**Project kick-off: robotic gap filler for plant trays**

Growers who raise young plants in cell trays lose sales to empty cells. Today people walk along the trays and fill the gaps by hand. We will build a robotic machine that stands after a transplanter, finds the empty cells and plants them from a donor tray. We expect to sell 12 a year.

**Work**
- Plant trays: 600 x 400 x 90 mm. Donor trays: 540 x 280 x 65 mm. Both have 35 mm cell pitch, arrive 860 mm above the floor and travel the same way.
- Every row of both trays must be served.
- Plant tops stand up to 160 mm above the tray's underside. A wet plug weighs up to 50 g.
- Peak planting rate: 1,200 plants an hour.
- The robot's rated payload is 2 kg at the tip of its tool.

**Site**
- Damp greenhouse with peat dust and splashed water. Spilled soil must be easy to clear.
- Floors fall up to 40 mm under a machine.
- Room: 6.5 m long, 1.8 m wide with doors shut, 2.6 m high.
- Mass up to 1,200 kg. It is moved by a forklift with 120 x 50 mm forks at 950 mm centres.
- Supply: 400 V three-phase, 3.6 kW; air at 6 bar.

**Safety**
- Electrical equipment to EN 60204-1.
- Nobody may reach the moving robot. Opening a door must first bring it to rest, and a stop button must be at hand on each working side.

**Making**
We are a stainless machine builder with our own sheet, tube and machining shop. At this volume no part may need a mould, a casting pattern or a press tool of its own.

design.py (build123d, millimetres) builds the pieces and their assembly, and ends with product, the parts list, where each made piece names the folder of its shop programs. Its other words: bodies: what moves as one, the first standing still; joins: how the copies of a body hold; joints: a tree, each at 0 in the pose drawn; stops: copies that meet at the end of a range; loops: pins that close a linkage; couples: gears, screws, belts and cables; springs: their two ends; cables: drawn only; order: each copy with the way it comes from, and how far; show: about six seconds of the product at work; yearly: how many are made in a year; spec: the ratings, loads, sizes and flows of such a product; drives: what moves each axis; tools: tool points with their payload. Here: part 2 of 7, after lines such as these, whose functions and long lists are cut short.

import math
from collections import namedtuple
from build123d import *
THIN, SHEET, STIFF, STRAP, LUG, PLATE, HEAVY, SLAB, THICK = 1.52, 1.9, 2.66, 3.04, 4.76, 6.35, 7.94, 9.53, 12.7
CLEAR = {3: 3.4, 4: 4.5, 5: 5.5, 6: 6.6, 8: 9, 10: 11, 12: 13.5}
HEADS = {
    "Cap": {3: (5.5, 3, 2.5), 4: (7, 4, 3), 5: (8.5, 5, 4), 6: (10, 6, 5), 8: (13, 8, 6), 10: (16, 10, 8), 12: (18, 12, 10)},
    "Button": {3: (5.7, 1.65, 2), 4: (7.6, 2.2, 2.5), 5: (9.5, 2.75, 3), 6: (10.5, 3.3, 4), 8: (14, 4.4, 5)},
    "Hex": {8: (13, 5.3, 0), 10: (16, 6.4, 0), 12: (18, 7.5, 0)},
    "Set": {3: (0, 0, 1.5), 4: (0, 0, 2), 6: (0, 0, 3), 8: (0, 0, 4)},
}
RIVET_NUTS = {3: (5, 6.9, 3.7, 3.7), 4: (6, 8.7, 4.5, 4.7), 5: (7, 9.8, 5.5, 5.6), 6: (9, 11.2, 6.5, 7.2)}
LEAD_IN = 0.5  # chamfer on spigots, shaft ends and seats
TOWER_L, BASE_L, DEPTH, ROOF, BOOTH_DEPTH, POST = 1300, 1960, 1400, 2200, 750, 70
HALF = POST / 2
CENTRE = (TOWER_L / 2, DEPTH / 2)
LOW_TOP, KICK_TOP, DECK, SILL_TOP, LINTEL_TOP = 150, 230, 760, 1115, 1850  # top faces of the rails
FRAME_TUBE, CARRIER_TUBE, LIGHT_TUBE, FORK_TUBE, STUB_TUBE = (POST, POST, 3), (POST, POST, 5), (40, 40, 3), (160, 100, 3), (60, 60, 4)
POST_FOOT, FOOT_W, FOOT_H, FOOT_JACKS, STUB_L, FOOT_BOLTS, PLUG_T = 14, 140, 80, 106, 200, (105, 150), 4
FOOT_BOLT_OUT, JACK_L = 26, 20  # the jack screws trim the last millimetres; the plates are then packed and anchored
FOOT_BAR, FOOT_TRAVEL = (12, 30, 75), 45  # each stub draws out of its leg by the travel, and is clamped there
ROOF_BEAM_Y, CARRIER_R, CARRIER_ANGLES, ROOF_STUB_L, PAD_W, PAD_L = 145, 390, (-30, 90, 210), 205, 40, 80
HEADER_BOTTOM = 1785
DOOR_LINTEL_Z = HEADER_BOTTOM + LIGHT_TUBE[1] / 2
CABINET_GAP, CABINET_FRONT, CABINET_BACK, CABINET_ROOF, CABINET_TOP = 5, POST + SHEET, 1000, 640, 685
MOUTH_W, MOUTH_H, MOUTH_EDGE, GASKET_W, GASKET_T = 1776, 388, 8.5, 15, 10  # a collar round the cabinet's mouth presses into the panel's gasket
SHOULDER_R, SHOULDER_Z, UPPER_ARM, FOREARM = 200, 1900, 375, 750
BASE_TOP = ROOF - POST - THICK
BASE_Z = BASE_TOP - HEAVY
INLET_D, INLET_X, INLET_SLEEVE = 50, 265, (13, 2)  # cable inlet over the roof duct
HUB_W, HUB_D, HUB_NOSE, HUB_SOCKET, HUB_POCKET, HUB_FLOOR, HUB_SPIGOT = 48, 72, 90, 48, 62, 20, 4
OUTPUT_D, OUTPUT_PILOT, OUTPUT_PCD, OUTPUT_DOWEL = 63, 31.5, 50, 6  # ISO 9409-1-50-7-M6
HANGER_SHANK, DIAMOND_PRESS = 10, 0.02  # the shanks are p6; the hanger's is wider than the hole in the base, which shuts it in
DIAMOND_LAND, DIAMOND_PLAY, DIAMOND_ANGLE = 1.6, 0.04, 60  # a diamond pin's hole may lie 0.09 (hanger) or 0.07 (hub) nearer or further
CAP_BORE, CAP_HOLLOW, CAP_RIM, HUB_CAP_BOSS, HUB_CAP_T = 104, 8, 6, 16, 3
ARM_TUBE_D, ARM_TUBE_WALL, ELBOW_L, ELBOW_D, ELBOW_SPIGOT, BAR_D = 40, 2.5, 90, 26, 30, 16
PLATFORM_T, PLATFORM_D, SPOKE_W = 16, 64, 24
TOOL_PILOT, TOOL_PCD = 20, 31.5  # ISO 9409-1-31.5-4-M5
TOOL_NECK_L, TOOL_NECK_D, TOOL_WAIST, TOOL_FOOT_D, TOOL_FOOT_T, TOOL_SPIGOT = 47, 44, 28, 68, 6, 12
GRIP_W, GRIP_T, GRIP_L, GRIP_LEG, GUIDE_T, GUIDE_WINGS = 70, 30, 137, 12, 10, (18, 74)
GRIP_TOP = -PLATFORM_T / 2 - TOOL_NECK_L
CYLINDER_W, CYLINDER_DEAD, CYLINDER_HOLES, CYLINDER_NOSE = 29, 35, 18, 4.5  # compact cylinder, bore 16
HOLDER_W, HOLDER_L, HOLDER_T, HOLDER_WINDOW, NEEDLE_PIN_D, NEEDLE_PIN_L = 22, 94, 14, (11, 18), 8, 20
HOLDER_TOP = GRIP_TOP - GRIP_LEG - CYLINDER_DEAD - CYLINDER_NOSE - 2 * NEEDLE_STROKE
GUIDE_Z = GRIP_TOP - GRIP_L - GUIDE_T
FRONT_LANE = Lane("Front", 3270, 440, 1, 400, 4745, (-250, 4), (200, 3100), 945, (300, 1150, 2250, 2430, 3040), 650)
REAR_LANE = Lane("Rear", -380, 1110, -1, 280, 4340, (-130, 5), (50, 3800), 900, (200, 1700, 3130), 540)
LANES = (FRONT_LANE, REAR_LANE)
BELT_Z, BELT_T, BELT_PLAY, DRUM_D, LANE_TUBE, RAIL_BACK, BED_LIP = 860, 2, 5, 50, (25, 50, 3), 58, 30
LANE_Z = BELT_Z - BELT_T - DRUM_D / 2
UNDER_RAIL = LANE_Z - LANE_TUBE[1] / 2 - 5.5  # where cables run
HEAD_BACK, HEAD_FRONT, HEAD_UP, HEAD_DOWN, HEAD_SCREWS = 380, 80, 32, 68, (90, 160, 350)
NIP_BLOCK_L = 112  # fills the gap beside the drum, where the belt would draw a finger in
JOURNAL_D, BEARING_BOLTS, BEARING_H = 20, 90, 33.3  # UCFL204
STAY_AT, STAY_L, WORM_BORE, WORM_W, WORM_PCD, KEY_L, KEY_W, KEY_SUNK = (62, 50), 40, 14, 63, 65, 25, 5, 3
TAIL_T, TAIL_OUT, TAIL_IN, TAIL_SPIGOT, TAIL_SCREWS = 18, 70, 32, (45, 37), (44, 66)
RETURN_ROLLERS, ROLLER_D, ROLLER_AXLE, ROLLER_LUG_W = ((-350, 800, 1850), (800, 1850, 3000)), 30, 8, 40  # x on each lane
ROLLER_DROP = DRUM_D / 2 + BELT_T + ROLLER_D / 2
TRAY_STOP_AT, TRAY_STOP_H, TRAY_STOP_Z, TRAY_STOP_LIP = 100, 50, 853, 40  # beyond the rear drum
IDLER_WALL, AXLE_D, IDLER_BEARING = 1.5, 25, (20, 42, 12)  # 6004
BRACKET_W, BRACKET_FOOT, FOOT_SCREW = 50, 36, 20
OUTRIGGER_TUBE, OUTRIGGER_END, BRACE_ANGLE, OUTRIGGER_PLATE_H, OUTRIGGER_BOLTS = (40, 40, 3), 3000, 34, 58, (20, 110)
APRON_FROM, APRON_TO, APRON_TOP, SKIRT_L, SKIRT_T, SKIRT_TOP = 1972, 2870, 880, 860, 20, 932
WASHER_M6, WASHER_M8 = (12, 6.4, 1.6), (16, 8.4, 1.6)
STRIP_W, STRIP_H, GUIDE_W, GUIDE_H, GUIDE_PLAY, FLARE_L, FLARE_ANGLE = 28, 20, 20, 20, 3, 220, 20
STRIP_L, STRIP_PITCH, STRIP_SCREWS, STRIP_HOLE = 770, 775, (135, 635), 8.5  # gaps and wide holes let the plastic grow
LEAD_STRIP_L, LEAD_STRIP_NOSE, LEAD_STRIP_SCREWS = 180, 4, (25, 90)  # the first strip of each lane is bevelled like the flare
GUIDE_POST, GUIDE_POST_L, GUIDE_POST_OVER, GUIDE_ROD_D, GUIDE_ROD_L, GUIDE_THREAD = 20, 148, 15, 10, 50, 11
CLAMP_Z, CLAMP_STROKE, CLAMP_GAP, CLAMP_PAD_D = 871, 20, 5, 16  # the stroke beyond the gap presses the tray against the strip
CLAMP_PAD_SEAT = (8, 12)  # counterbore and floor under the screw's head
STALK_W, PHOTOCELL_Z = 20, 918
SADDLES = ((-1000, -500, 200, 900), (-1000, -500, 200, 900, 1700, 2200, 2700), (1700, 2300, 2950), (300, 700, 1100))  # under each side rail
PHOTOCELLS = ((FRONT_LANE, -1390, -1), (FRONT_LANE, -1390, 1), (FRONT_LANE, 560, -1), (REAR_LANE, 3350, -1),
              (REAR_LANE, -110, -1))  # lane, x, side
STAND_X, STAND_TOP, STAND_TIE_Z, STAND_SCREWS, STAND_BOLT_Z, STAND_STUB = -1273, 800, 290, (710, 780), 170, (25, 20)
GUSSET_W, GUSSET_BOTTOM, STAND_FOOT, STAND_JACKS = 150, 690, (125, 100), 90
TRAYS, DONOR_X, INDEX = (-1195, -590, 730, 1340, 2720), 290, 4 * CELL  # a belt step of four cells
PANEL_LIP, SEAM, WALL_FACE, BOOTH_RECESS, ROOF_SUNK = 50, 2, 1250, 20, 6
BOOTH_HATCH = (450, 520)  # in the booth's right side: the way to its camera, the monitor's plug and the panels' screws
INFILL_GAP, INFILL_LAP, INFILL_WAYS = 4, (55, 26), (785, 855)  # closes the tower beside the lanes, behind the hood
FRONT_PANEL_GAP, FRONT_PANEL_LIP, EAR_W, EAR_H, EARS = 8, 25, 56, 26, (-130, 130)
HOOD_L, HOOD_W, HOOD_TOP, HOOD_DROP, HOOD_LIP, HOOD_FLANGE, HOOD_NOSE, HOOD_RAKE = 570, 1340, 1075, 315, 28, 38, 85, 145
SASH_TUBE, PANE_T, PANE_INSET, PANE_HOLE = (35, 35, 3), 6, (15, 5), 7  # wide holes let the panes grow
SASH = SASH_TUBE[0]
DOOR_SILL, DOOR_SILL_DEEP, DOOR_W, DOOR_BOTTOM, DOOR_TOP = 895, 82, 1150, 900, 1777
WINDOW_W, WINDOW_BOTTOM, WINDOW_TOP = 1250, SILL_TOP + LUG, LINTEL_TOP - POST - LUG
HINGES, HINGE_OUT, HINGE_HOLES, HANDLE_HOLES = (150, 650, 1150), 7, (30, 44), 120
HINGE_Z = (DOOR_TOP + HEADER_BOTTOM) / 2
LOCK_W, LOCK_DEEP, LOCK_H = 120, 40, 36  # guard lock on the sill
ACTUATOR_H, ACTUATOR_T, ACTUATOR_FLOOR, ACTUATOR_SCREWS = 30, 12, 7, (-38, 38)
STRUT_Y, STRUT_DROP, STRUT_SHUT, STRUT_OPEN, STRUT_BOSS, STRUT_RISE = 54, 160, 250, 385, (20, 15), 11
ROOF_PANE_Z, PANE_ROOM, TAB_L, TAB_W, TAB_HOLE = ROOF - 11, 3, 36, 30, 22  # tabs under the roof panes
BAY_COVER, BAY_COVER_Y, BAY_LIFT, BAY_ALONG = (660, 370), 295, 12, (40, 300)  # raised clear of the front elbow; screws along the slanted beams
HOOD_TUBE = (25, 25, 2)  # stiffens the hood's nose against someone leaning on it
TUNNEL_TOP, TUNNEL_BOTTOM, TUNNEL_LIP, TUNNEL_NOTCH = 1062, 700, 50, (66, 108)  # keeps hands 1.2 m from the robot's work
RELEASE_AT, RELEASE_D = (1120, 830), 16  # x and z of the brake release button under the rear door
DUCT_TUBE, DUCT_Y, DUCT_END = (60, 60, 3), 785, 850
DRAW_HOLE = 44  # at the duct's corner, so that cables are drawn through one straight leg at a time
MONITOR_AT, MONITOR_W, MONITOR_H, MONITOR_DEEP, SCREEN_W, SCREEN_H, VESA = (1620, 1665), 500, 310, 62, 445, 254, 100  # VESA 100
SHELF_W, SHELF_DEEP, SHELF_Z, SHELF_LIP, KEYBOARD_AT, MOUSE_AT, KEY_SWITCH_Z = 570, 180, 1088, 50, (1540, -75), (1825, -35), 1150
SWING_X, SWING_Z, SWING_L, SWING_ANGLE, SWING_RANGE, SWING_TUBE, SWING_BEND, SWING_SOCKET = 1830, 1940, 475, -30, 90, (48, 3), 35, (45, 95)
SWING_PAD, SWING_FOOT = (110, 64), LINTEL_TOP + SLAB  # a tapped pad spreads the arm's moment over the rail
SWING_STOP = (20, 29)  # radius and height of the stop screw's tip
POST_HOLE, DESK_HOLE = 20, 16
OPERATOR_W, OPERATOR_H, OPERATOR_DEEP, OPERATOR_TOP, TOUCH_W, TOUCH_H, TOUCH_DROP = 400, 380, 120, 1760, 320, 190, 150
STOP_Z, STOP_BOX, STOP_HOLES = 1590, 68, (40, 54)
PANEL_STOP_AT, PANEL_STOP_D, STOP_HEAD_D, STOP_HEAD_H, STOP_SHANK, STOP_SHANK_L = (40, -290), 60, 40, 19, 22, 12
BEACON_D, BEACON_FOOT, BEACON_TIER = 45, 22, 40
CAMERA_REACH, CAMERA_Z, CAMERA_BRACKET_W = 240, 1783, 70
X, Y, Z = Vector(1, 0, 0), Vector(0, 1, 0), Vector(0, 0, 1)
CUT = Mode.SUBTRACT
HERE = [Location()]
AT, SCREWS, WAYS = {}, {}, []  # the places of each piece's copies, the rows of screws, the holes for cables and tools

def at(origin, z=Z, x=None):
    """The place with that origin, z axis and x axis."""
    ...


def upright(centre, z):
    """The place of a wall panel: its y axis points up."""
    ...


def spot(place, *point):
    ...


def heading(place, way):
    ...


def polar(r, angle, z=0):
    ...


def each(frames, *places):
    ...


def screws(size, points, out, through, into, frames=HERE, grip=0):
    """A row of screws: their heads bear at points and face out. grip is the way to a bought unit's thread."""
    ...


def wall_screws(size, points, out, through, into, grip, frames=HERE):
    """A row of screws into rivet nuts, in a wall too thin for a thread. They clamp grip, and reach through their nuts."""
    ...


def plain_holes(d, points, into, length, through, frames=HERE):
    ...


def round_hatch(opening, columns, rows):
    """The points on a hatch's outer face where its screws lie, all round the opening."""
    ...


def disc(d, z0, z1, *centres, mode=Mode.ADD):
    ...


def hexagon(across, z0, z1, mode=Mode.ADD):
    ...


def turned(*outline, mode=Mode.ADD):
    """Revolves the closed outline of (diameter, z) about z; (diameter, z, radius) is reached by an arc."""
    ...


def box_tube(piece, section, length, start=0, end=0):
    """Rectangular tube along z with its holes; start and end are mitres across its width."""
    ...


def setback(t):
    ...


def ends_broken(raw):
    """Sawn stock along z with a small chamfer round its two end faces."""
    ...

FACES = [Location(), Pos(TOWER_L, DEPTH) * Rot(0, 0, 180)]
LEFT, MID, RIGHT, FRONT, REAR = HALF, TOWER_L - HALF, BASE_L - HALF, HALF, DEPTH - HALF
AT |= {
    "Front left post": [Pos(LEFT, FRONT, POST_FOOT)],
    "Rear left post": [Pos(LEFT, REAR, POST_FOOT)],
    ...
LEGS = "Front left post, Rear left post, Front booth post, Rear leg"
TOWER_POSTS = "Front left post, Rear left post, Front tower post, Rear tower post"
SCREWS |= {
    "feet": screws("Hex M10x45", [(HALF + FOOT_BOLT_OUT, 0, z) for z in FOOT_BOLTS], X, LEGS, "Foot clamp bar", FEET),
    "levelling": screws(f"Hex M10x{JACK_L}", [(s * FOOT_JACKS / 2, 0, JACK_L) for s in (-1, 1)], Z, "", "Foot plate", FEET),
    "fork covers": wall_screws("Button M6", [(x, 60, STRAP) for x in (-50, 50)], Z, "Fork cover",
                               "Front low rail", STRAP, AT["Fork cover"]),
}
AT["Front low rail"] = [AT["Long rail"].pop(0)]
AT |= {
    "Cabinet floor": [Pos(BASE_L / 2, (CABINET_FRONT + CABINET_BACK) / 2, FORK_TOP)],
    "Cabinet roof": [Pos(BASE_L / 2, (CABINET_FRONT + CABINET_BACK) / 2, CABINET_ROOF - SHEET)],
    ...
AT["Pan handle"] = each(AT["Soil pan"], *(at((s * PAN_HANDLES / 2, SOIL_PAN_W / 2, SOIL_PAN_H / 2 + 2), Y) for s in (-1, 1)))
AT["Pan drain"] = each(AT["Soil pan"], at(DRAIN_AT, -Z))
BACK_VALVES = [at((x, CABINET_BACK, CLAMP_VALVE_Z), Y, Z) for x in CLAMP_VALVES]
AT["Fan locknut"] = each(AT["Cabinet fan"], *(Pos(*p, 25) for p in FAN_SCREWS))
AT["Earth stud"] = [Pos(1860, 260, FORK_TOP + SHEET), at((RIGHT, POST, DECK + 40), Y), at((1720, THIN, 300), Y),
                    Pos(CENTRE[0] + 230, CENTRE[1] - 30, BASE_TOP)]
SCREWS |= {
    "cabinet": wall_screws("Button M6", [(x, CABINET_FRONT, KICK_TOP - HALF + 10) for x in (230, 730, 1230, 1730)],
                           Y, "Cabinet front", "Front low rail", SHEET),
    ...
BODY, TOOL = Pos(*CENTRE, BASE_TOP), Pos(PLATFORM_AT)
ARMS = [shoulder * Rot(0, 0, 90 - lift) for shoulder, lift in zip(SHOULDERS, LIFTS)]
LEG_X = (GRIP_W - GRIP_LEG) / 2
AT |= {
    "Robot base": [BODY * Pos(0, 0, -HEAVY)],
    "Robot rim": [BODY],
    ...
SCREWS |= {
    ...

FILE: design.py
    "hub": screws("Cap M6x30", [polar(OUTPUT_PCD / 2, 45 * k, HUB_W / 2 - HUB_FLOOR) for k in range(-3, 4)],
                  -Z, "Arm hub", "Gearbox output", ARMS, HUB_FLOOR),
    "hub cap": screws("Cap M5x40", [(0, 0, HUB_CAP_T)], Z, "Hub cap", "Arm hub", AT["Hub cap"]),
    "elbow": screws("Set M4x5", [(UPPER_ARM + ELBOW_D / 2, 0, 0)], X, "", "Elbow", ARMS),
    "tool": screws("Cap M5x25", [polar(TOOL_PCD / 2, 45 + 90 * k, PLATFORM_T / 2) for k in range(4)], Z, "Platform", "Tool neck", [TOOL]),
    "gripper frame": screws("Cap M5x16", [(s * LEG_X, 0, GRIP_TOP + TOOL_FOOT_T) for s in (-1, 1)],
                            Z, "Tool neck", "Gripper frame", [TOOL]),
    "needle cylinder": screws("Cap M4x12", [(s * CYLINDER_HOLES / 2, s * CYLINDER_HOLES / 2, GRIP_TOP - GRIP_LEG / 2) for s in (-1, 1)], Z,
                              "Gripper frame", "Needle cylinder", [TOOL], GRIP_LEG / 2),
    "needle holder": screws("Cap M4x20", [(0, 0, HOLDER_TOP - HOLDER_T)], -Z, "Needle holder", "Needle piston", [TOOL], HOLDER_T),
    "needles": screws("Set M3x5", [(0, 0, NEEDLE_PIN_L / 2)], Z, "", "Needle pin", each(AT["Needle pin"], Location(), Rot(180, 0, 0))),
    "needle guide": screws("Cap M4x20", [(-LEG_X, y, GUIDE_Z) for y in (-8, 8)], -Z, "Needle guide", "Gripper frame", [TOOL]),
    "stripper": screws("Cap M4x20", [(LEG_X, y, GUIDE_Z - SHEET) for y in (-8, 8)], -Z, "Stripper, Needle guide", "Gripper frame", [TOOL]),
}


# Belt lanes. A lane's x runs from its idler to its drum, and its y toward the other lane.
def inner(lane):
    return lane.belt / 2 + BELT_PLAY


def outer(lane):
    return inner(lane) + LANE_TUBE[0]


def lane_frame(lane):
    return Pos(lane.drum_x, lane.y, LANE_Z) * Rot(0, 0, 90 - 90 * lane.way)


def flank(lane, x, side, off=0):
    """The place on a side rail's outer face at the machine's x: z points out, y up. Side 1 faces the other lane."""
    out = Y * (side * lane.way)
    return upright(Vector(x, lane.y, LANE_Z) + out * (outer(lane) + off), out)


def plated(lane, x):
    """What lies on a lane's flank at x."""
    return STRAP if APRON_FROM < x < APRON_TO else HEAVY if abs(x - lane.drum_x) < HEAD_BACK else 0


def drum_shoulder(lane):
    return outer(lane) + HEAVY + STAY_L + LUG


SIDE_RAILS = "Front outer rail, Front inner rail, Rear outer rail, Rear inner rail"
HEADS_AT = [lane_frame(lane) * at((0, s * (outer(lane) + HEAVY), 0), s * Y) for lane in LANES for s in (-1, 1)]
TAILS_AT = [lane_frame(lane) * at((-lane.span, s * (outer(lane) - LANE_TUBE[2]), 0), s * Y, -X) for lane in LANES for s in (-1, 1)]
WORMS_AT = [lane_frame(lane) * at((0, drum_shoulder(lane), 0), Y) for lane in LANES]
BRACKETS_AT = [flank(lane, x, s) for lane in LANES for s in (-1, 1) for x in (LEFT, MID)]
APRONS_AT = [flank(lane, (APRON_FROM + APRON_TO) / 2, s) for lane in LANES for s in (-1, 1)]
OUTRIGGERS = [Pos(BASE_L, spot(apron, 0, 0, OUTRIGGER_TUBE[0] / 2).Y) for apron in APRONS_AT]
OUTRIGGER_TOP = DECK - HALF + OUTRIGGER_TUBE[1] / 2
POSTS_AT = [(lane, x, flank(lane, x, -1, plated(lane, x))) for lane in LANES for x in lane.guide_posts]
GUIDE_BACK = GUIDE_PLAY + GUIDE_W - BELT_PLAY - LANE_TUBE[0]  # from the flank
CLAMPS_AT = [flank(lane, lane.clamp_x, -1) for lane in LANES]
CLAMP_CYLINDERS = each(CLAMPS_AT, at((0, CLAMP_Z - LANE_Z, LUG + CYLINDER_DEAD + CLAMP_STROKE), -Z, -X))
CLAMP_PAD_L = LANE_TUBE[0] + BELT_PLAY + LUG - CYLINDER_NOSE - CLAMP_GAP
STALKS_AT = [flank(lane, x, side, plated(lane, x)) for lane, x, side in PHOTOCELLS]
ROLLER_LUGS = [flank(lane, x, s) for lane, xs in zip(LANES, RETURN_ROLLERS) for x in xs for s in (-1, 1)]
GUSSETS_AT = [flank(FRONT_LANE, STAND_X, s) for s in (-1, 1)]
STAND_LEGS = [Pos(STAND_X, FRONT_LANE.y + s * (outer(FRONT_LANE) - LIGHT_TUBE[0] / 2)) * Rot(0, 0, 90 + 90 * s) for s in (-1, 1)]
STRIPS_AT = [flank(lane, lane.strip[0] + k * STRIP_PITCH + STRIP_L / 2, 1,
                   -STRIP_W / 2) * at((-STRIP_L / 2, (LANE_TUBE[1] + STRIP_H) / 2, 0), X, -Z)
                   for lane in LANES for k in range(lane.strip[1])]
STRIP_HEADS = [((LANE_TUBE[0] - STRIP_W) / 2, STRIP_H / 2 + WASHER_M6[2], z) for z in STRIP_SCREWS]
LEAD_STRIPS = [at((lane.strip[0] + lane.strip[1] * STRIP_PITCH, lane.y + lane.way * (outer(lane) - STRIP_W / 2),
                   LANE_Z + (LANE_TUBE[1] + STRIP_H) / 2), X, -lane.way * Y) for lane in LANES]
LEAD_HEADS = [spot(strip, STRIP_HEADS[0][0], 0, z) + STRIP_HEADS[0][1] * Z for strip in LEAD_STRIPS for z in LEAD_STRIP_SCREWS]
STAND_GAP = 2 * (outer(FRONT_LANE) - LIGHT_TUBE[0])
for lane, rollers in zip(LANES, RETURN_ROLLERS):
    frame = lane_frame(lane)
    AT |= {
        f"{lane.name} outer rail": [frame * at((TAIL_IN - lane.span, LANE_TUBE[0] / 2 - outer(lane), 0), X)],
        f"{lane.name} inner rail": [frame * at((TAIL_IN - lane.span, outer(lane) - LANE_TUBE[0] / 2, 0), X)],
        f"{lane.name} bed": [frame * at((-lane.span / 2 + s * (lane.span / 4 - RAIL_BACK / 2), 0, DRUM_D / 2), -Z) for s in (-1, 1)],
        f"{lane.name} drum": [frame * at((0, 0, 0), Y)],
        f"{lane.name} idler": [frame * at((-lane.span, 0, 0), Y)],
        f"{lane.name} axle": [frame * at((-lane.span, 0, 0), Y)],
        f"{lane.name} belt": [frame * at((-lane.span / 2, 0, 0), Y)],
        **{f"{lane.name} {part}": [at((x, lane.y, LANE_Z - ROLLER_DROP), Y) for x in rollers] for part in ("return roller", "roller axle")},
        f"{lane.name} outrigger plate": [upright((BASE_L, lane.y, top - HALF), X) for top in (DECK, LOW_TOP)],
        f"{lane.name} guide": [at((lane.guide[0], lane.y - lane.way * (lane.belt / 2 + GUIDE_PLAY + GUIDE_W / 2), lane.guide_z), X)],
    }
    SCREWS[f"{lane.name} outrigger"] = wall_screws("Cap M6", [(s * (outer(lane) - x), 0, PLATE) for s in (-1, 1) for x in OUTRIGGER_BOLTS],
                                                   Z, f"{lane.name} outrigger plate", "Right low rail, Right deck rail",
                                                   PLATE, AT[f"{lane.name} outrigger plate"])
AT["Air elbow"] += each(CLAMP_CYLINDERS, *(at((0, -CYLINDER_W / 2, z), -Y, X) for z in (6, CYLINDER_DEAD + CLAMP_STROKE - 6)))
AT["Solenoid valve"] = AT["Solenoid valve"] + BACK_VALVES
AT |= {
    "Head plate": [lane_frame(lane) * at((0, y, 0), Y) for lane in LANES for y in (-outer(lane) - HEAVY, outer(lane))],
    "Nip block": each(HEADS_AT, at((-NIP_BLOCK_L / 2, 0, -HEAVY - LANE_TUBE[0] / 2), X, Z)),
    "Flange bearing": HEADS_AT,
    "Bearing insert": HEADS_AT,
    "Drum key": each(WORMS_AT, at((WORM_BORE / 2 - KEY_SUNK, 0, WORM_W / 2), X, Z)),
    "Gear motor": WORMS_AT,
    "Gear motor shaft": WORMS_AT,
    "Torque arm": each(WORMS_AT, Pos(0, 0, -LUG)),
    "Torque stay": each(WORMS_AT, Pos(*STAY_AT, -LUG - STAY_L)),
    "Tail block": TAILS_AT,
    **{name: [lane_frame(lane) * at((-lane.span, s * (inner(lane) - 2 - IDLER_BEARING[2]), 0), s * Y) for lane in LANES for s in (-1, 1)]
       for name in ("Idler end", "Idler inner ring", "Idler outer ring")},
    "Wear strip": STRIPS_AT,
    "Lead strip": LEAD_STRIPS,
    "Strip washer": each(each(STRIPS_AT, *(at(head, Y) for head in STRIP_HEADS)) + [Pos(head) for head in LEAD_HEADS], Pos(0, 0, -WASHER_M6[2])),
    "Roller lug": ROLLER_LUGS,
    "Tray stop": [upright((REAR_LANE.drum_x - TRAY_STOP_AT, REAR_LANE.y, TRAY_STOP_Z), X)],
    "Cable saddle": [flank(LANES[k // 2], x, 2 * (k % 2) - 1, -LANE_TUBE[0] / 2) * at((0, -LANE_TUBE[1] / 2, 0), -Y)
                     for k, xs in enumerate(SADDLES) for x in xs],
    "Lane bracket": BRACKETS_AT,
    "Apron": APRONS_AT,
    "Skirt": [at((APRON_FROM, FRONT_LANE.y - outer(FRONT_LANE) + SKIRT_T / 2, (BELT_Z - BELT_T + SKIRT_TOP) / 2), X)],
    "Outrigger arm": each(OUTRIGGERS, at((PLATE, 0, DECK - HALF), X)),
    "Arm plug": each(OUTRIGGERS, at((OUTRIGGER_END - BASE_L, 0, DECK - HALF), X)),
    "Outrigger brace": each(OUTRIGGERS, Pos(PLATE, 0, LOW_TOP - HALF) * Rot(0, 90 - BRACE_ANGLE, 0)),
    "Guide post": [place * at((0, lane.guide_z - LANE_Z, GUIDE_POST / 2), Y) for lane, x, place in POSTS_AT],
    "Guide lever": [place * at((0, lane.guide_z - LANE_Z + GUIDE_ROD_D / 2, GUIDE_POST / 2), Y) for lane, x, place in POSTS_AT],
    "Guide rod": [flank(lane, x, -1, GUIDE_BACK) * Pos(0, lane.guide_z - LANE_Z) for lane, x, place in POSTS_AT],
    "Entry flare": [AT[f"{lane.name} guide"][0] * at((0, 0, lane.guide[1] - lane.guide[0]), Z, lane.way * X) * Rot(0, -FLARE_ANGLE, 0)
                    for lane in LANES],
    "Clamp bracket": CLAMPS_AT,
    "Clamp cylinder": CLAMP_CYLINDERS,
    "Clamp piston": CLAMP_CYLINDERS,
    "Clamp pad": each(CLAMP_CYLINDERS, Pos(0, 0, CYLINDER_DEAD + CLAMP_STROKE + CYLINDER_NOSE)),
    "Photocell stalk": STALKS_AT,
    "Photocell": each(STALKS_AT, Pos(0, PHOTOCELL_Z - LANE_Z, HEAVY)),
    "Stand gusset": GUSSETS_AT,
    "Stand leg": each(STAND_LEGS, Pos(0, 0, POST_FOOT)),
    "Stand tie": [at((STAND_X, FRONT_LANE.y - STAND_GAP / 2, STAND_TIE_Z), Y)],
    "Stand foot": STAND_LEGS,
    "Stand washer": each(STAND_LEGS, at((0, LIGHT_TUBE[0] / 2, STAND_BOLT_Z), Y)),
    "Stand stub": each(STAND_LEGS, Pos(0, (LIGHT_TUBE[0] - STAND_STUB[1]) / 2 - LIGHT_TUBE[2], HEAVY)),
    "Plant tray": [Pos(x, FRONT_LANE.y, BELT_Z) for x in TRAYS],
    "Donor tray": [Pos(DONOR_X, REAR_LANE.y, BELT_Z)],
}
AT["Levelling locknut"] += each(STAND_LEGS, *(Pos(s * STAND_JACKS / 2, 0, HEAVY) for s in (-1, 1)))
APRON_HALF = (APRON_TO - APRON_FROM) / 2
SCREWS |= {
    "head plates": wall_screws("Cap M6", [(-x, 0, 0) for x in HEAD_SCREWS], Z, "Head plate", SIDE_RAILS, HEAVY, HEADS_AT),
    "flange bearings": screws("Cap M10x40", [(s * BEARING_BOLTS / 2, 0, 12) for s in (-1, 1)], Z,
                              "Flange bearing, Head plate", "Nip block", HEADS_AT),
    "bearing inserts": screws("Set M6x5", [(0, JOURNAL_D / 2 + 4.99, BEARING_H - 4)], Y, "", "Bearing insert", HEADS_AT, 1),
    "torque arms": screws("Button M6x12", [polar(WORM_PCD / 2, 45 + 90 * k, -LUG) for k in range(4)],
                          -Z, "Torque arm", "Gear motor", WORMS_AT, LUG),
    "torque stays": screws("Cap M8x55", [(*STAY_AT, 0)], Z, "Torque arm", "Head plate", WORMS_AT),
    "tail blocks": screws("Button M6x16", [(-x, 0, LANE_TUBE[2]) for x in TAIL_SCREWS], Z, SIDE_RAILS, "Tail block", TAILS_AT),
    "belt tension": screws("Hex M8x90", [(TAIL_OUT, 0, -TAIL_T / 2)], X, "", "Front axle, Rear axle", TAILS_AT),
    "bracket sides": wall_screws("Button M6", [(0, 0, STRAP)], Z, "Lane bracket", SIDE_RAILS, STRAP, BRACKETS_AT),
    "bracket feet": wall_screws("Button M6", [(0, DECK + STRAP - LANE_Z, FOOT_SCREW)], Y, "Lane bracket", "Deck rail", STRAP, BRACKETS_AT),
    "apron sides": wall_screws("Button M6", [(s * (APRON_HALF - 50), 0, STRAP) for s in (-1, 1)], Z, "Apron", SIDE_RAILS, STRAP, APRONS_AT),
    "apron feet": wall_screws("Button M6", [(s * (APRON_HALF - 100), OUTRIGGER_TOP + STRAP - LANE_Z, FOOT_SCREW) for s in (-1, 1)],
                              Y, "Apron", "Outrigger arm", STRAP, APRONS_AT),
    "skirt": screws("Button M6x20", [(s * 80, APRON_TOP - 11 - LANE_Z, STRAP) for s in (-1, 1)], Z, "Apron", "Skirt", APRONS_AT[:1]),
    **{f"posts on {what}": wall_screws("Cap M6", [(0, y, GUIDE_POST) for y in (-11, 11)], Z, "Guide post, Apron, Head plate", SIDE_RAILS,
                                       GUIDE_POST + under, [place for lane, x, place in POSTS_AT if plated(lane, x) == under])
       for what, under in (("rail", 0), ("apron", STRAP), ("head", HEAVY))},
    "strips": wall_screws("Button M6", STRIP_HEADS, Y, "", SIDE_RAILS, STRIP_H + WASHER_M6[2], STRIPS_AT),
    "lead strips": wall_screws("Button M6", LEAD_HEADS, Z, "Lead strip", SIDE_RAILS, STRIP_H + WASHER_M6[2]),
    "roller lugs": wall_screws("Button M5", [(x, 0, STRAP) for x in (-11, 11)], Z, "Roller lug", SIDE_RAILS, STRAP, ROLLER_LUGS),
    "tray stop": screws("Button M5x10", [(0, y, HEAVY + STRAP) for y in (4, 22)], Z, "Tray stop", "Head plate",
                        [flank(REAR_LANE, REAR_LANE.drum_x - HEAD_FRONT + 11, s) for s in (-1, 1)]),
    "clamp cylinders": screws("Cap M4x12",
                              [(s * CYLINDER_HOLES / 2, s * CYLINDER_HOLES / 2, CYLINDER_DEAD + CLAMP_STROKE + LUG) for s in (-1, 1)], Z,
                              "Clamp bracket", "Clamp cylinder", CLAMP_CYLINDERS, LUG),
    "clamp pads": screws("Cap M4x20", [(0, 0, CLAMP_PAD_SEAT[1])], Z, "Clamp pad", "Clamp piston", AT["Clamp pad"], CLAMP_PAD_SEAT[1]),
    "clamp brackets": wall_screws("Button M6", [(x, -8, LUG) for x in (-20, 20)], Z, "Clamp bracket", SIDE_RAILS, LUG, CLAMPS_AT),
    "photocells": screws("Button M3x16", [(x, -12, -HEAVY) for x in (-5, 5)], -Z, "Photocell stalk", "Photocell", AT["Photocell"], HEAVY),
    **{f"stalks on {what}": wall_screws("Button M5", [(0, y, HEAVY) for y in (-11, 11)], Z, "Photocell stalk, Head plate", SIDE_RAILS,
                                        HEAVY + under, stalks)
       for what, under, stalks in (("rail", 0, STALKS_AT[:-1]), ("head", HEAVY, STALKS_AT[-1:]))},
    "gussets": wall_screws("Button M6", [(x, 0, STRAP) for x in (-55, 55)], Z, "Stand gusset", SIDE_RAILS, STRAP, GUSSETS_AT),
    "stand legs": wall_screws("Button M6", [(0, z - LANE_Z, STRAP) for z in STAND_SCREWS], Z,
                              "Stand gusset", "Stand leg", STRAP, GUSSETS_AT),
    "stand feet": screws("Hex M8x20", [(0, 0, WASHER_M8[2])], Z, "", "Stand stub", AT["Stand washer"]),
    "stand levelling": screws(f"Hex M10x{JACK_L}", [(s * STAND_JACKS / 2, 0, JACK_L) for s in (-1, 1)], Z, "", "Stand foot", STAND_LEGS),
}
plain_holes(STRIP_HOLE, STRIP_HEADS, -Y, 2 * STRIP_H, "Wear strip", STRIPS_AT[:1])


# Panels, hood, window, doors and the cable duct
HEADER_Z, WALL_Z, BOOTH_X = (LINTEL_TOP + ROOF - POST) / 2, (SILL_TOP + LINTEL_TOP - POST) / 2, (TOWER_L + BASE_L - POST) / 2
HEADER_H, WALL_H, BOOTH_FRONT_H = ROOF - POST - LINTEL_TOP, LINTEL_TOP - POST - SILL_TOP, LINTEL_TOP - POST - DECK
BOOTH_HALF, DOOR_MID = BOOTH_X - TOWER_L, (DOOR_BOTTOM + DOOR_TOP) / 2
RISER_X, DUCT_Z = TOWER_L + STRAP + DUCT_TUBE[0] / 2, BASE_Z - DUCT_TUBE[0] / 2
DOORS = each(FACES, upright((CENTRE[0], 0, DOOR_MID), Y))  # z inward, y up
SILLS = each(FACES, upright((CENTRE[0], 0, (DECK + SEAM + DOOR_SILL) / 2), Y))
HATCH, HATCH_W, HATCH_H = [upright((BASE_L / 2, 0, (KICK_TOP + DECK - POST) / 2), Y)], BASE_L - 2 * POST, DECK - POST - KICK_TOP
WINDOW = [upright((0, CENTRE[1], WALL_Z), X)]
DOOR_H, WINDOW_H = DOOR_TOP - DOOR_BOTTOM, WINDOW_TOP - WINDOW_BOTTOM
HINGES_AT = each(FACES, *(upright((x, 0, HINGE_Z), -Y) for x in HINGES))
STRUTS = each(FACES, *(at((CENTRE[0] - s * (CENTRE[0] - POST - STRUT_BOSS[1]), STRUT_Y, HINGE_Z - STRUT_DROP), s * X, -Z) for s in (1, -1)))
BAY_FRONT, BAY_REAR = ROOF_BEAM_Y + HALF, CENTRE[1] + CARRIER_R - HALF
BAY_FEET = [spot(AT[f"{side} carrier beam"][0], 0, -HALF, far) for side in ("Left", "Right") for far in BAY_ALONG]  # on the beams' top faces
ROOF_PANES = "Left roof pane, Rear roof pane, Right roof pane"
BOTH_ENDS = (Location(), Rot(0, 0, 180))


def door_opening():
    """The angle at which the gas springs reach their full length."""
    arm, post = Vector(STRUT_Y + HINGE_OUT, STRUT_DROP), Vector(STRUT_Y + HINGE_OUT, STRUT_DROP + STRUT_SHUT)
    return math.degrees(math.acos((arm.length**2 + post.length**2 - STRUT_OPEN**2) / (2 * arm.length * post.length))) + arm.get_angle(post)


def roof_tabs(x, way, ys, beam_y):
    """Two tabs on a top rail's inner face at x, and one on the beam at the wide end of the bay."""
    return [at((x, y, ROOF_PANE_Z - PLATE), Z, way * X)
            for y in ys] + [at((x + 230 * way, beam_y, ROOF_PANE_Z - PLATE), Z, Y if beam_y < CENTRE[1] else -Y)]


def sash_rails(frames, w, h):
    return each(each(frames, *BOTH_ENDS), at((-w / 2, (h - SASH) / 2, SASH / 2), X))


def sash_stiles(frames, h, *places):
    return each(frames, *(at((x, SASH - h / 2, SASH / 2), Y) for x in places))


AT |= {
    "Header": each(FACES, upright((CENTRE[0], 0, (HEADER_BOTTOM + ROOF + THIN) / 2), Y)),
    "Left header": [upright((0, CENTRE[1], HEADER_Z), X)],
    "Right header": [upright((TOWER_L, CENTRE[1], HEADER_Z), -X)],
    "Wall panel": [upright((WALL_FACE, CENTRE[1] + s * (CENTRE[1] - POST) / 2, WALL_Z), X) for s in (-1, 1)],
    "Front sill": SILLS[:1],
    "Rear sill": SILLS[1:],
    **{name: [at((RELEASE_AT[0], DEPTH, RELEASE_AT[1]), Y)] for name in ("Release button", "Release button nut")},
    "Front panel": HATCH,
    "Panel seal": each(HATCH, Pos(0, 0, 2 * FRAME_TUBE[2])),
    "Panel ear": each(each(HATCH, *BOTH_ENDS), *(at((HATCH_W / 2, y, 0), -Z) for y in EARS)),
    "Booth front panel": [upright((BOOTH_X, BOOTH_RECESS, DECK + BOOTH_FRONT_H / 2), Y)],
    "Booth side panel": [upright((BASE_L, BOOTH_DEPTH / 2, WALL_Z), -X)],
    "Booth rear panel": [upright((BOOTH_X, BOOTH_DEPTH, WALL_Z), -Y)],
    "Booth roof": [at((BOOTH_X, BOOTH_DEPTH / 2, LINTEL_TOP - ROOF_SUNK), -Z)],
    "Hood": [Pos(0, CENTRE[1], HOOD_TOP)],
    "Hood infill": [upright((-SHEET, 0, 0), X)],
    "Booth hatch": [upright((BASE_L, BOOTH_DEPTH / 2, WALL_Z), X)],
    "Rear tunnel": [Pos(TOWER_L, BOOTH_DEPTH, TUNNEL_TOP)],
    "Hood stiffener": [at((SHEET + HOOD_TUBE[0] / 2 - HOOD_L, CENTRE[1] + setback(SHEET) - HOOD_W / 2, HOOD_TOP - SHEET - HOOD_TUBE[1] / 2),
                          Y)],
    "Window rail": sash_rails(WINDOW, WINDOW_W, WINDOW_H),
    "Window stile": sash_stiles(WINDOW, WINDOW_H, (SASH - WINDOW_W) / 2, (WINDOW_W - SASH) / 2),
    "Window pad": each(each(WINDOW, *BOTH_ENDS), *(at((x, WINDOW_H / 2, SASH / 2), Y) for x in (-450, 450))),
    "Window pane": each(WINDOW, Pos(0, 0, SASH)),
    "Door top rail": sash_rails(DOORS, DOOR_W, DOOR_H)[::2],
    "Door bottom rail": sash_rails(DOORS, DOOR_W, DOOR_H)[1::2],
    "Door stile": sash_stiles(DOORS, DOOR_H, (DOOR_W - SASH) / 2, 0, (SASH - DOOR_W) / 2),
    "Door pane": each(DOORS, Pos(0, 0, SASH)),
    "Door handle": each(DOORS, at((0, (SASH - DOOR_H) / 2, 0), -Z)),
    "Door actuator": each(DOORS, Pos(0, (SASH - DOOR_H) / 2, SASH + PANE_T)),
    "Door switch": each(FACES, Pos(CENTRE[0], SASH + PANE_T + ACTUATOR_T, DOOR_SILL)),
    "Fixed leaf": HINGES_AT,
    "Door leaf": HINGES_AT,
    "Strut lug": [at(strut.position, heading(strut, -Z), heading(FACES[k // 2], Y)) for k, strut in enumerate(STRUTS)],
    "Strut boss": each(STRUTS, Pos(STRUT_SHUT, 0, -STRUT_BOSS[1])),
    "Strut stud": each(STRUTS, Location(), Pos(STRUT_SHUT, 0, 0)),
    "Strut locknut": each(STRUTS, at((0, 0, -LUG), -Z)),
    "Strut tube": STRUTS,
    "Strut rod": STRUTS,
    **{name: [Pos(*CENTRE, ROOF_PANE_Z)] for name in ROOF_PANES.split(", ")},
    "Bay cover": [Pos(CENTRE[0], BAY_COVER_Y, ROOF + BAY_LIFT)],
    "Bay spacer": [Pos(foot) for foot in BAY_FEET],
    "Roof tab": roof_tabs(POST, 1, (260, 600), BAY_FRONT) + roof_tabs(POST, 1, (790, 990), BAY_REAR)
    + roof_tabs(TOWER_L - POST, -1, (260, 680), BAY_FRONT),
    "Riser duct": [Pos(RISER_X, DUCT_Y, CABINET_ROOF)],
    "Roof duct": [at((DUCT_END, DUCT_Y, DUCT_Z), X, Z)],
    "Duct tab": [upright((TOWER_L, DUCT_Y + 25, top - HALF), X) for top in (SILL_TOP, LINTEL_TOP)],
    "Duct plug": [at((DUCT_END, DUCT_Y, DUCT_Z), -X)],
    "Draw plug": [at((RISER_X + DUCT_TUBE[0] / 2, DUCT_Y, DUCT_Z), X)],
    "Inlet grommet": [Pos(CENTRE[0] + INLET_X, DUCT_Y, BASE_TOP)],
}


def lip_screws(piece, points, out, into, t=THIN, ends=BOTH_ENDS):
    """Screws through a panel's flange and a shim into the frame, whose face lies at points; ends repeats them on the opposite flange."""
    frames = each([place for name in piece.split(", ") for place in AT[name]], *ends)
    return wall_screws("Button M6", [(0, 0, t + SEAM)], Z, piece, into, t + SEAM, each(frames, *(at(p, out, Z) for p in points)))


SCREWS |= {
    "headers": wall_screws("Button M6", [(x, ROOF_BEAM_Y, ROOF + THIN) for x in HINGES], Z, "Header", "Roof beam", THIN, FACES),

    "left header": lip_screws("Left header", [(x, HEADER_H / 2, HALF) for x in (-520, 520)], -Y, "Left lintel, Left top rail"),
    "right header": lip_screws("Right header", [(x, HEADER_H / 2, HALF) for x in (-520, 520)], -Y, "Right lintel, Right top rail"),
    "wall panels": lip_screws("Wall panel", [(x, WALL_H / 2, HALF) for x in (-200, 200)], -Y, "Right lintel, Right sill rail"),
    "door sills": lip_screws("Front sill, Rear sill", [(CENTRE[0] - POST, y, HALF) for y in (-30, 30)], -X, TOWER_POSTS, SHEET),
    "front panel": wall_screws("Button M6", [(16, 0, STRAP)], Z, "Panel ear", LEGS, STRAP, AT["Panel ear"]),
    "booth front": lip_screws("Booth front panel", [(BOOTH_HALF, y, 32) for y in (-400, 0, 400)],
                              -X, "Front tower post, Front booth post", SHEET),
    "booth side": lip_screws("Booth side panel", [(BOOTH_DEPTH / 2 - POST, y, HALF) for y in (-240, 240)],
                             -X, "Front booth post, Rear booth post"),
    "booth roof": lip_screws("Booth roof", [(BOOTH_HALF, y, HALF) for y in (-200, 200)], -X, "Right lintel, Booth side rail"),
    "booth rear top": lip_screws("Booth rear panel", [(x, WALL_H / 2, HALF) for x in (-230, 130)], -Y, "Booth rear rail", ends=HERE),
    "booth rear side": lip_screws("Booth rear panel", [(BOOTH_HALF, y, HALF) for y in (-280, 200)], -X, "Rear booth post", ends=HERE),
    "booth hatch": wall_screws("Button M5", round_hatch(BOOTH_HATCH, 2, 3), Z, "Booth hatch", "Booth side panel", THIN, AT["Booth hatch"]),
    "hood infill": wall_screws("Button M5", [(-SHEET, y, z) for y in (140, 720, 880) for z in (DECK - HALF, SILL_TOP - POST + 15)],
                               -X, "Hood infill", "Deck rail, Left sill rail", SHEET),
    "hood": wall_screws("Button M6", [(-SHEET, y, 22) for y in (-540, -180, 180, 540)]
                        + [(-SHEET, s * (HOOD_W / 2 - 25), 35 - HOOD_DROP) for s in (-1, 1)], -X, "Hood",
                        f"Left sill rail, {LEGS}", SHEET, AT["Hood"]),
    "tunnel sill": wall_screws("Button M6", [(TOWER_L + SHEET, y, TUNNEL_TOP + 25) for y in (920, 1280)],
                               X, "Rear tunnel", "Right sill rail", SHEET),
    "tunnel posts": wall_screws("Button M6", [(RIGHT, BOOTH_DEPTH + SHEET, TUNNEL_TOP + 25), (RIGHT, DEPTH + SHEET, DECK - HALF)],
                                Y, "Rear tunnel", "Rear booth post, Rear leg", SHEET),
    "window": wall_screws("Button M6", [(0, 0, -SASH_TUBE[2])], -Z, "Window rail, Window pad", "Left sill rail, Left lintel",
                          SASH_TUBE[2] + LUG, AT["Window pad"]),
    "window pane": wall_screws("Button M5", [(x, (WINDOW_H - SASH) / 2, SASH + PANE_T) for x in (-570, 0, 570)], Z,
                               "Window pane", "Window rail", PANE_T, each(WINDOW, *BOTH_ENDS)),
    "door panes": wall_screws("Button M5", [(x, (DOOR_H - SASH) / 2, SASH + PANE_T) for x in (-460, -160, 160, 460)], Z, "Door pane",
                              "Door top rail, Door bottom rail", PANE_T, each(DOORS, *BOTH_ENDS)),
    "handles": wall_screws("Cap M5", [(s * HANDLE_HOLES / 2, 0, 6) for s in (-1, 1)], Z, "Door handle",
                           "Door bottom rail", 6, AT["Door handle"]),
    "actuators": wall_screws("Cap M4", [(x, 0, ACTUATOR_FLOOR) for x in ACTUATOR_SCREWS], Z, "Door actuator, Door pane",
                             "Door bottom rail", ACTUATOR_FLOOR + PANE_T, AT["Door actuator"]),
    "door switches": wall_screws("Cap M4", [(x, 14, LOCK_H) for x in (-48, 48)], Z, "Door switch",
                                 "Front sill, Rear sill", LOCK_H, AT["Door switch"]),
    "fixed leaves": wall_screws("Button M5", [(s * HINGE_HOLES[0] / 2, HINGE_HOLES[1] / 2, 5) for s in (-1, 1)], Z,
                                "Fixed leaf, Header", "Door lintel", 5 + THIN, HINGES_AT),
    "door leaves": wall_screws("Button M5", [(s * HINGE_HOLES[0] / 2, -HINGE_HOLES[1] / 2, 5) for s in (-1, 1)],
                               Z, "Door leaf", "Door top rail", 5, HINGES_AT),
    "roof panes": screws("Button M5x12", [(TAB_HOLE, 0, PLATE + PANE_T)], Z, ROOF_PANES, "Roof tab", AT["Roof tab"]),
    "bay cover": screws("Button M5x25", [foot + (BAY_LIFT + PANE_T) * Z for foot in BAY_FEET], Z, "Bay cover",
                        "Left carrier beam, Right carrier beam"),
    "duct tabs": wall_screws("Button M6", [(32, 0, STRAP)], Z, "Duct tab", "Right sill rail, Right lintel", STRAP, AT["Duct tab"]),
    "duct end": wall_screws("Button M5", [(DUCT_END + 27, DUCT_Y, BASE_TOP)], Z, "Robot base", "Roof duct", HEAVY),
}
SHIMMED = [(row, place) for row in ("left header", "right header", "wall panels", "door sills", "booth front", "booth side", "booth roof",
                                    "booth rear top", "booth rear side") for place in SCREWS[row].places]
AT["Panel shim"] = [place * Pos(0, 0, -SCREWS[row].grip) for row, place in SHIMMED]
plain_holes(DRAW_HOLE, [(0, 0, 0)], -Z, 5, "Riser duct", AT["Draw plug"])
plain_holes(12, [(0, 0, -SASH)], Z, 5, "Window rail", AT["Window pad"])  # lets the screw's head through
plain_holes(PANE_HOLE, [(0, 0, 0)], -Z, PANE_T, f"Window pane, Door pane, {ROOF_PANES}, Bay cover",
            [place for row in ("window pane", "door panes", "roof panes", "bay cover") for place in SCREWS[row].places])
plain_holes(RELEASE_D + 0.3, [(0, 0, 0)], -Z, SHEET, "Rear sill", AT["Release button"])
plain_holes(INLET_D, [(CENTRE[0] + INLET_X, DUCT_Y, BASE_Z)], -Z, 5, "Roof duct")


# Operator station, stop buttons, beacon and cameras
SWING = Pos(SWING_X, BOOTH_DEPTH - HALF, SWING_Z) * Rot(0, 0, SWING_ANGLE)
OPERATOR = Pos(spot(SWING, SWING_L, 0, OPERATOR_TOP - SWING_Z))
PANEL_STOP = upright((PANEL_STOP_AT[0], -OPERATOR_DEEP / 2, PANEL_STOP_AT[1]), -Y)
STOP_BOXES = [upright((0, FRONT, STOP_Z), -X), upright((0, REAR, STOP_Z), -X), upright((BASE_L, FRONT, STOP_Z), X)]
BEACON = Pos(LEFT, CENTRE[1], ROOF)
CAMERA_BRACKETS = [Pos(BOOTH_X, BOOTH_DEPTH - POST, CAMERA_Z), Pos(CENTRE[0], DEPTH - THIN - LIGHT_TUBE[0], CAMERA_Z)]
AT |= {
    **{name: [upright((MONITOR_AT[0], BOOTH_RECESS, MONITOR_AT[1]), -Y)] for name in ("Monitor", "Monitor screen")},
    "Shelf": [at((BOOTH_X, BOOTH_RECESS - SHELF_DEEP / 2, SHELF_Z), -Z)],
    "Keyboard": [Pos(*KEYBOARD_AT, SHELF_Z)],
    "Mouse": [Pos(*MOUSE_AT, SHELF_Z)],
    **{name: [upright((BOOTH_X, BOOTH_RECESS, KEY_SWITCH_Z), -Y)] for name in ("Key switch", "Key switch nut")},
    "Swing pad": [Pos(SWING_X, BOOTH_DEPTH - HALF, LINTEL_TOP)],
    "Swing base": [Pos(SWING_X, BOOTH_DEPTH - HALF, SWING_FOOT)],
    "Swing elbow": [SWING],
    "Swing tube": [SWING * at((SWING_SOCKET[0], 0, 0), X)],
    "Panel elbow": [SWING * Pos(SWING_L, 0, 0) * Rot(0, 0, 180)],
    **{name: [OPERATOR] for name in ("Operator panel", "Operator screen")},
    **{name: [OPERATOR * PANEL_STOP] for name in ("Panel stop collar", "Panel stop head")},
    **{name: STOP_BOXES for name in ("Stop base", "Stop lid", "Stop collar", "Stop head")},
    "Beacon foot": [BEACON],
    **{f"Beacon {colour}": [BEACON * Pos(0, 0, BEACON_FOOT + k * BEACON_TIER)] for k, colour in enumerate(("green", "amber", "red"))},
    "Camera bracket": CAMERA_BRACKETS,
    **{name: each(CAMERA_BRACKETS, at((0, -CAMERA_REACH, 0), -Z)) for name in ("Camera", "Ring light")},
}
SCREWS |= {
    "monitor": screws("Button M4x8", [(sx * VESA / 2, sy * VESA / 2, -SHEET) for sx in (-1, 1) for sy in (-1, 1)], -Z,
                      "Booth front panel", "Monitor", AT["Monitor"], SHEET),
    "shelf": wall_screws("Button M6", [(BOOTH_X + x, BOOTH_RECESS - STIFF, SHELF_Z - 20) for x in (-240, -80, 80, 240)],
                         -Y, "Shelf", "Booth front panel", STIFF),
    "swing base": screws("Cap M6x16", [(sx * 40, sy * 20, 8) for sx in (-1, 1) for sy in (-1, 1)], Z,
                         "Swing base", "Swing pad", AT["Swing base"]),
    "swing stop": screws("Set M8x12", [(-SWING_STOP[0] - 12, 0, SWING_FOOT - SWING_Z + SWING_STOP[1])], -X, "", "Swing base", [SWING], 1),
    "swing tube": screws("Set M8x8", [(sum(SWING_SOCKET) / 2, 0, -SWING_TUBE[0] / 2 - 8)], -Z, "", "Swing elbow, Panel elbow",
                         AT["Swing elbow"] + AT["Panel elbow"], 1),
    "operator panel": screws("Cap M6x16", [polar(38, 45 + 90 * k, OPERATOR_TOP - SWING_Z + 8) for k in range(4)], Z,
                             "Panel elbow", "Operator panel", AT["Panel elbow"], 8),
    "stop boxes": wall_screws("Button M4", [(s * STOP_HOLES[0] / 2, s * STOP_HOLES[1] / 2, 2.5) for s in (-1, 1)],
                              Z, "Stop base", LEGS, 2.5, STOP_BOXES),
    "beacon": wall_screws("Button M4", [(0, s * 31, 3) for s in (-1, 1)], Z, "Beacon foot", "Left top rail", 3, [BEACON]),
    "camera brackets": wall_screws("Button M5", [(x, -LUG, DOOR_LINTEL_Z + 3 - CAMERA_Z) for x in (-24, 24)], -Y, "Camera bracket",
                                   "Booth rear rail, Door lintel", LUG, CAMERA_BRACKETS),
    "cameras": screws("Button M4x12", [(x, 0, -LUG) for x in (-14, 14)], -Z, "Camera bracket", "Camera", AT["Camera"], LUG),
}
POST_EXIT_Z, DESK_LEADS = 580, (1760, BOOTH_RECESS, SHELF_Z + 12)
plain_holes(22.5, [(0, 0, 0)], -Z, SHEET, "Booth front panel", AT["Key switch"])
plain_holes(DESK_HOLE, [DESK_LEADS, AT["Monitor"][0].position], Y, SHEET, "Booth front panel")
plain_holes(12, [(0, 0, 0)], -Z, 5, f"{LEGS}, Left top rail", STOP_BOXES + [BEACON])
plain_holes(POST_HOLE, [(0, 0, 0)], -Z, SLAB + POST, "Swing pad, Booth rear rail", AT["Swing base"])
plain_holes(POST_HOLE + 6, [(0, 0, -POST - SEAM)], -Z, THIN, "Booth rear panel", AT["Swing pad"])
AT["Desk grommet"] = [at(DESK_LEADS, -Y)]
plain_holes(40, [(LEFT, POST, ROOF - HALF)], -Y, 5, "Front left post")
AT["Post grommet"] = [at((POST, REAR + 8, DOOR_LINTEL_Z + 36), X), at((POST, FRONT, POST_EXIT_Z), X),
                      at((LEFT, DEPTH - POST, POST_EXIT_Z), -Y), at((BASE_L - POST, FRONT, POST_EXIT_Z), -X),
                      AT["Swing pad"][0] * at((0, 0, -POST), -Z)]
plain_holes(POST_HOLE, [(0, 0, 0)], -Z, 5, LEGS, AT["Post grommet"])
AT["Sheet grommet"] = ([at(((BASE_L + s * MOUTH_W) / 2, FRONT, POST_EXIT_Z), s * X) for s in (-1, 1)]
                       + [at((-SHEET, y, UNDER_RAIL - 14 * n), -X) for n, y in enumerate(INFILL_WAYS)])
plain_holes(POST_HOLE, [(0, 0, 0)], -Z, SHEET, "Collar stile, Hood infill", AT["Sheet grommet"])


# ---------------------------------------------------------------- Standard parts
def make_screw(kind, d, length):
    across, high, key = HEADS[kind][d]
    tip = [(0, -length), (0.8 * d, -length), (d, 0.1 * d - length), (d, 0)]
    with BuildPart() as screw:
        if kind == "Cap":
            turned(*tip, (across, 0), (across, 0.9 * high), (0.9 * across, high), (0, high))
        elif kind == "Button":
            turned(*tip, (across, 0), (across, 0.15 * high), (0.5 * across, high, -0.6 * across), (0, high))
        else:
            turned(*tip, (0, 0))
        if key:
            hexagon(key, high, 0.45 * high if high else -0.45 * d, mode=CUT)
        else:
            hexagon(across, 0, high)
    return screw.part


def hex_nut(d, across, z0, z1):
    with BuildPart() as nut:
        hexagon(across, z0, z1)
        disc(d, z0, z1, mode=CUT)
    return nut.part


def lock_nut(d, across, high):
    with BuildPart() as nut:
        hexagon(across, 0, high)
        disc(0.9 * across, high, high + 1.8)  # collar with the nylon ring
        disc(d, 0, high + 1.8, mode=CUT)
    return nut.part


def make_rivet_nut(d):
    body, length, threaded, neck = RIVET_NUTS[d]
    with BuildPart() as nut:  # without the bead that setting folds behind the wall
        turned((neck, 0), (body + 2 * LEAD_IN, 0), (body, -LEAD_IN), (body, -length), (d, -length),
               (d, threaded - length), (neck, threaded - length))
    return nut.part


def panel_nut(d, across, wall):
    return hex_nut(d, across, -wall - 5, -wall)


def make_dowel(d, length):
    with BuildPart() as dowel:
        disc(d, 0, length)
        chamfer(dowel.edges().filter_by(GeomType.CIRCLE), LEAD_IN)
    return dowel.part


def make_diamond_pin(d, length, shank, sunk):
    """The lands of its head face along y. With x toward a round dowel or a spigot, it only keeps the piece from turning."""
    r, slope = (d - DIAMOND_PLAY) / 2, math.tan(math.radians(DIAMOND_ANGLE / 2))
    tip = math.sqrt(r**2 - (DIAMOND_LAND / 2)**2) + DIAMOND_LAND / 2 / slope
    with BuildSketch() as head:
        Polygon((tip * slope, 0), (0, tip), (-tip * slope, 0), (0, -tip), align=None)
        Circle(r, mode=Mode.INTERSECT)
    with BuildPart() as pin:
        add(make_dowel(d, length))
        add(make_dowel(shank + DIAMOND_PRESS, sunk + LEAD_IN))
        with BuildSketch(Plane.XY.offset(sunk - LEAD_IN)):
            Circle(shank)
            add(head.sketch, mode=CUT)
        extrude(amount=length, mode=CUT)
    return pin.part


def make_ring(outside, bore, width):
    with BuildPart() as ring:
        disc(outside, 0, width)
        disc(bore, 0, width, mode=CUT)
    return ring.part


# ---------------------------------------------------------------- Frame
CROSS_L, TOWER_GAP, BOOTH_GAP = DEPTH - 2 * POST, TOWER_L - 2 * POST, BASE_L - TOWER_L - POST
SLANT = math.cos(math.radians(30))


def make_front_left_post():
    return box_tube("Front left post", FRAME_TUBE, ROOF - POST_FOOT)


def make_rear_left_post():
    return box_tube("Rear left post", FRAME_TUBE, ROOF - POST_FOOT)


def make_front_booth_post():
    return box_tube("Front booth post", FRAME_TUBE, LINTEL_TOP - POST_FOOT)


def make_rear_leg():
    return box_tube("Rear leg", FRAME_TUBE, DECK - POST_FOOT)


def make_front_tower_post():
    return box_tube("Front tower post", FRAME_TUBE, ROOF - DECK)


def make_rear_tower_post():
    return box_tube("Rear tower post", FRAME_TUBE, ROOF - DECK)


def make_rear_booth_post():
    return box_tube("Rear booth post", FRAME_TUBE, LINTEL_TOP - DECK)


def make_long_rail():
    return box_tube("Long rail", FRAME_TUBE, BASE_L - 2 * POST)


def make_front_low_rail():
    return box_tube("Front low rail", FRAME_TUBE, BASE_L - 2 * POST)


def make_left_low_rail():
    return box_tube("Left low rail", FRAME_TUBE, CROSS_L)


def make_right_low_rail():
    return box_tube("Right low rail", FRAME_TUBE, CROSS_L)


def make_deck_rail():
    return box_tube("Deck rail", FRAME_TUBE, CROSS_L)


def make_right_deck_rail():
    return box_tube("Right deck rail", FRAME_TUBE, CROSS_L)


def make_left_sill_rail():
    return box_tube("Left sill rail", FRAME_TUBE, CROSS_L)


def make_right_sill_rail():
    return box_tube("Right sill rail", FRAME_TUBE, CROSS_L)


def make_left_lintel():
    return box_tube("Left lintel", FRAME_TUBE, CROSS_L)


def make_right_lintel():
    return box_tube("Right lintel", FRAME_TUBE, CROSS_L)


def make_left_top_rail():
    return box_tube("Left top rail", FRAME_TUBE, CROSS_L)


def make_right_top_rail():
    return box_tube("Right top rail", FRAME_TUBE, CROSS_L)


def make_door_lintel():
    return box_tube("Door lintel", LIGHT_TUBE, TOWER_GAP)


def make_roof_beam():
    return box_tube("Roof beam", FRAME_TUBE, TOWER_GAP)


def make_rear_carrier_beam():
    return box_tube("Rear carrier beam", CARRIER_TUBE, TOWER_GAP)


def make_right_carrier_beam():
    return box_tube("Right carrier beam", CARRIER_TUBE, 2 * (TOWER_L - POST - AT["Right carrier beam"][0].position.X), 30, -60)


def make_left_carrier_beam():
    return box_tube("Left carrier beam", CARRIER_TUBE, (CENTRE[1] - ROOF_BEAM_Y - POST) / SLANT, -30, -30)


def make_roof_brace():
    return box_tube("Roof brace", CARRIER_TUBE, (CARRIER_R - POST) / SLANT, 30, 30)


def make_roof_stub():
    return box_tube("Roof stub", CARRIER_TUBE, ROOF_STUB_L)


def make_booth_front_rail():
    return box_tube("Booth front rail", FRAME_TUBE, BOOTH_GAP)


def make_booth_rear_rail():
    return box_tube("Booth rear rail", FRAME_TUBE, BOOTH_GAP)


def make_booth_side_rail():
    return box_tube("Booth side rail", FRAME_TUBE, BOOTH_DEPTH - 2 * POST)


def make_fork_pocket():
    return ends_broken(box_tube("Fork pocket", FORK_TUBE, DEPTH))


def make_foot_stub():
    """Its slot is open at the top, so that it slides in between the leg's wall and the clamp bar."""
    with BuildPart() as stub:
        add(box_tube("Foot stub", STUB_TUBE, STUB_L))
        with BuildSketch(Plane.YZ), Locations((0, STUB_L)):
            SlotCenterToCenter(2 * (STUB_L + HEAVY - FOOT_BOLTS[0]), CLEAR[10], rotation=90)
        extrude(amount=STUB_TUBE[0], mode=CUT)
    return stub.part


def make_foot_clamp_bar():
    return flat_bar("Foot clamp bar", *FOOT_BAR)
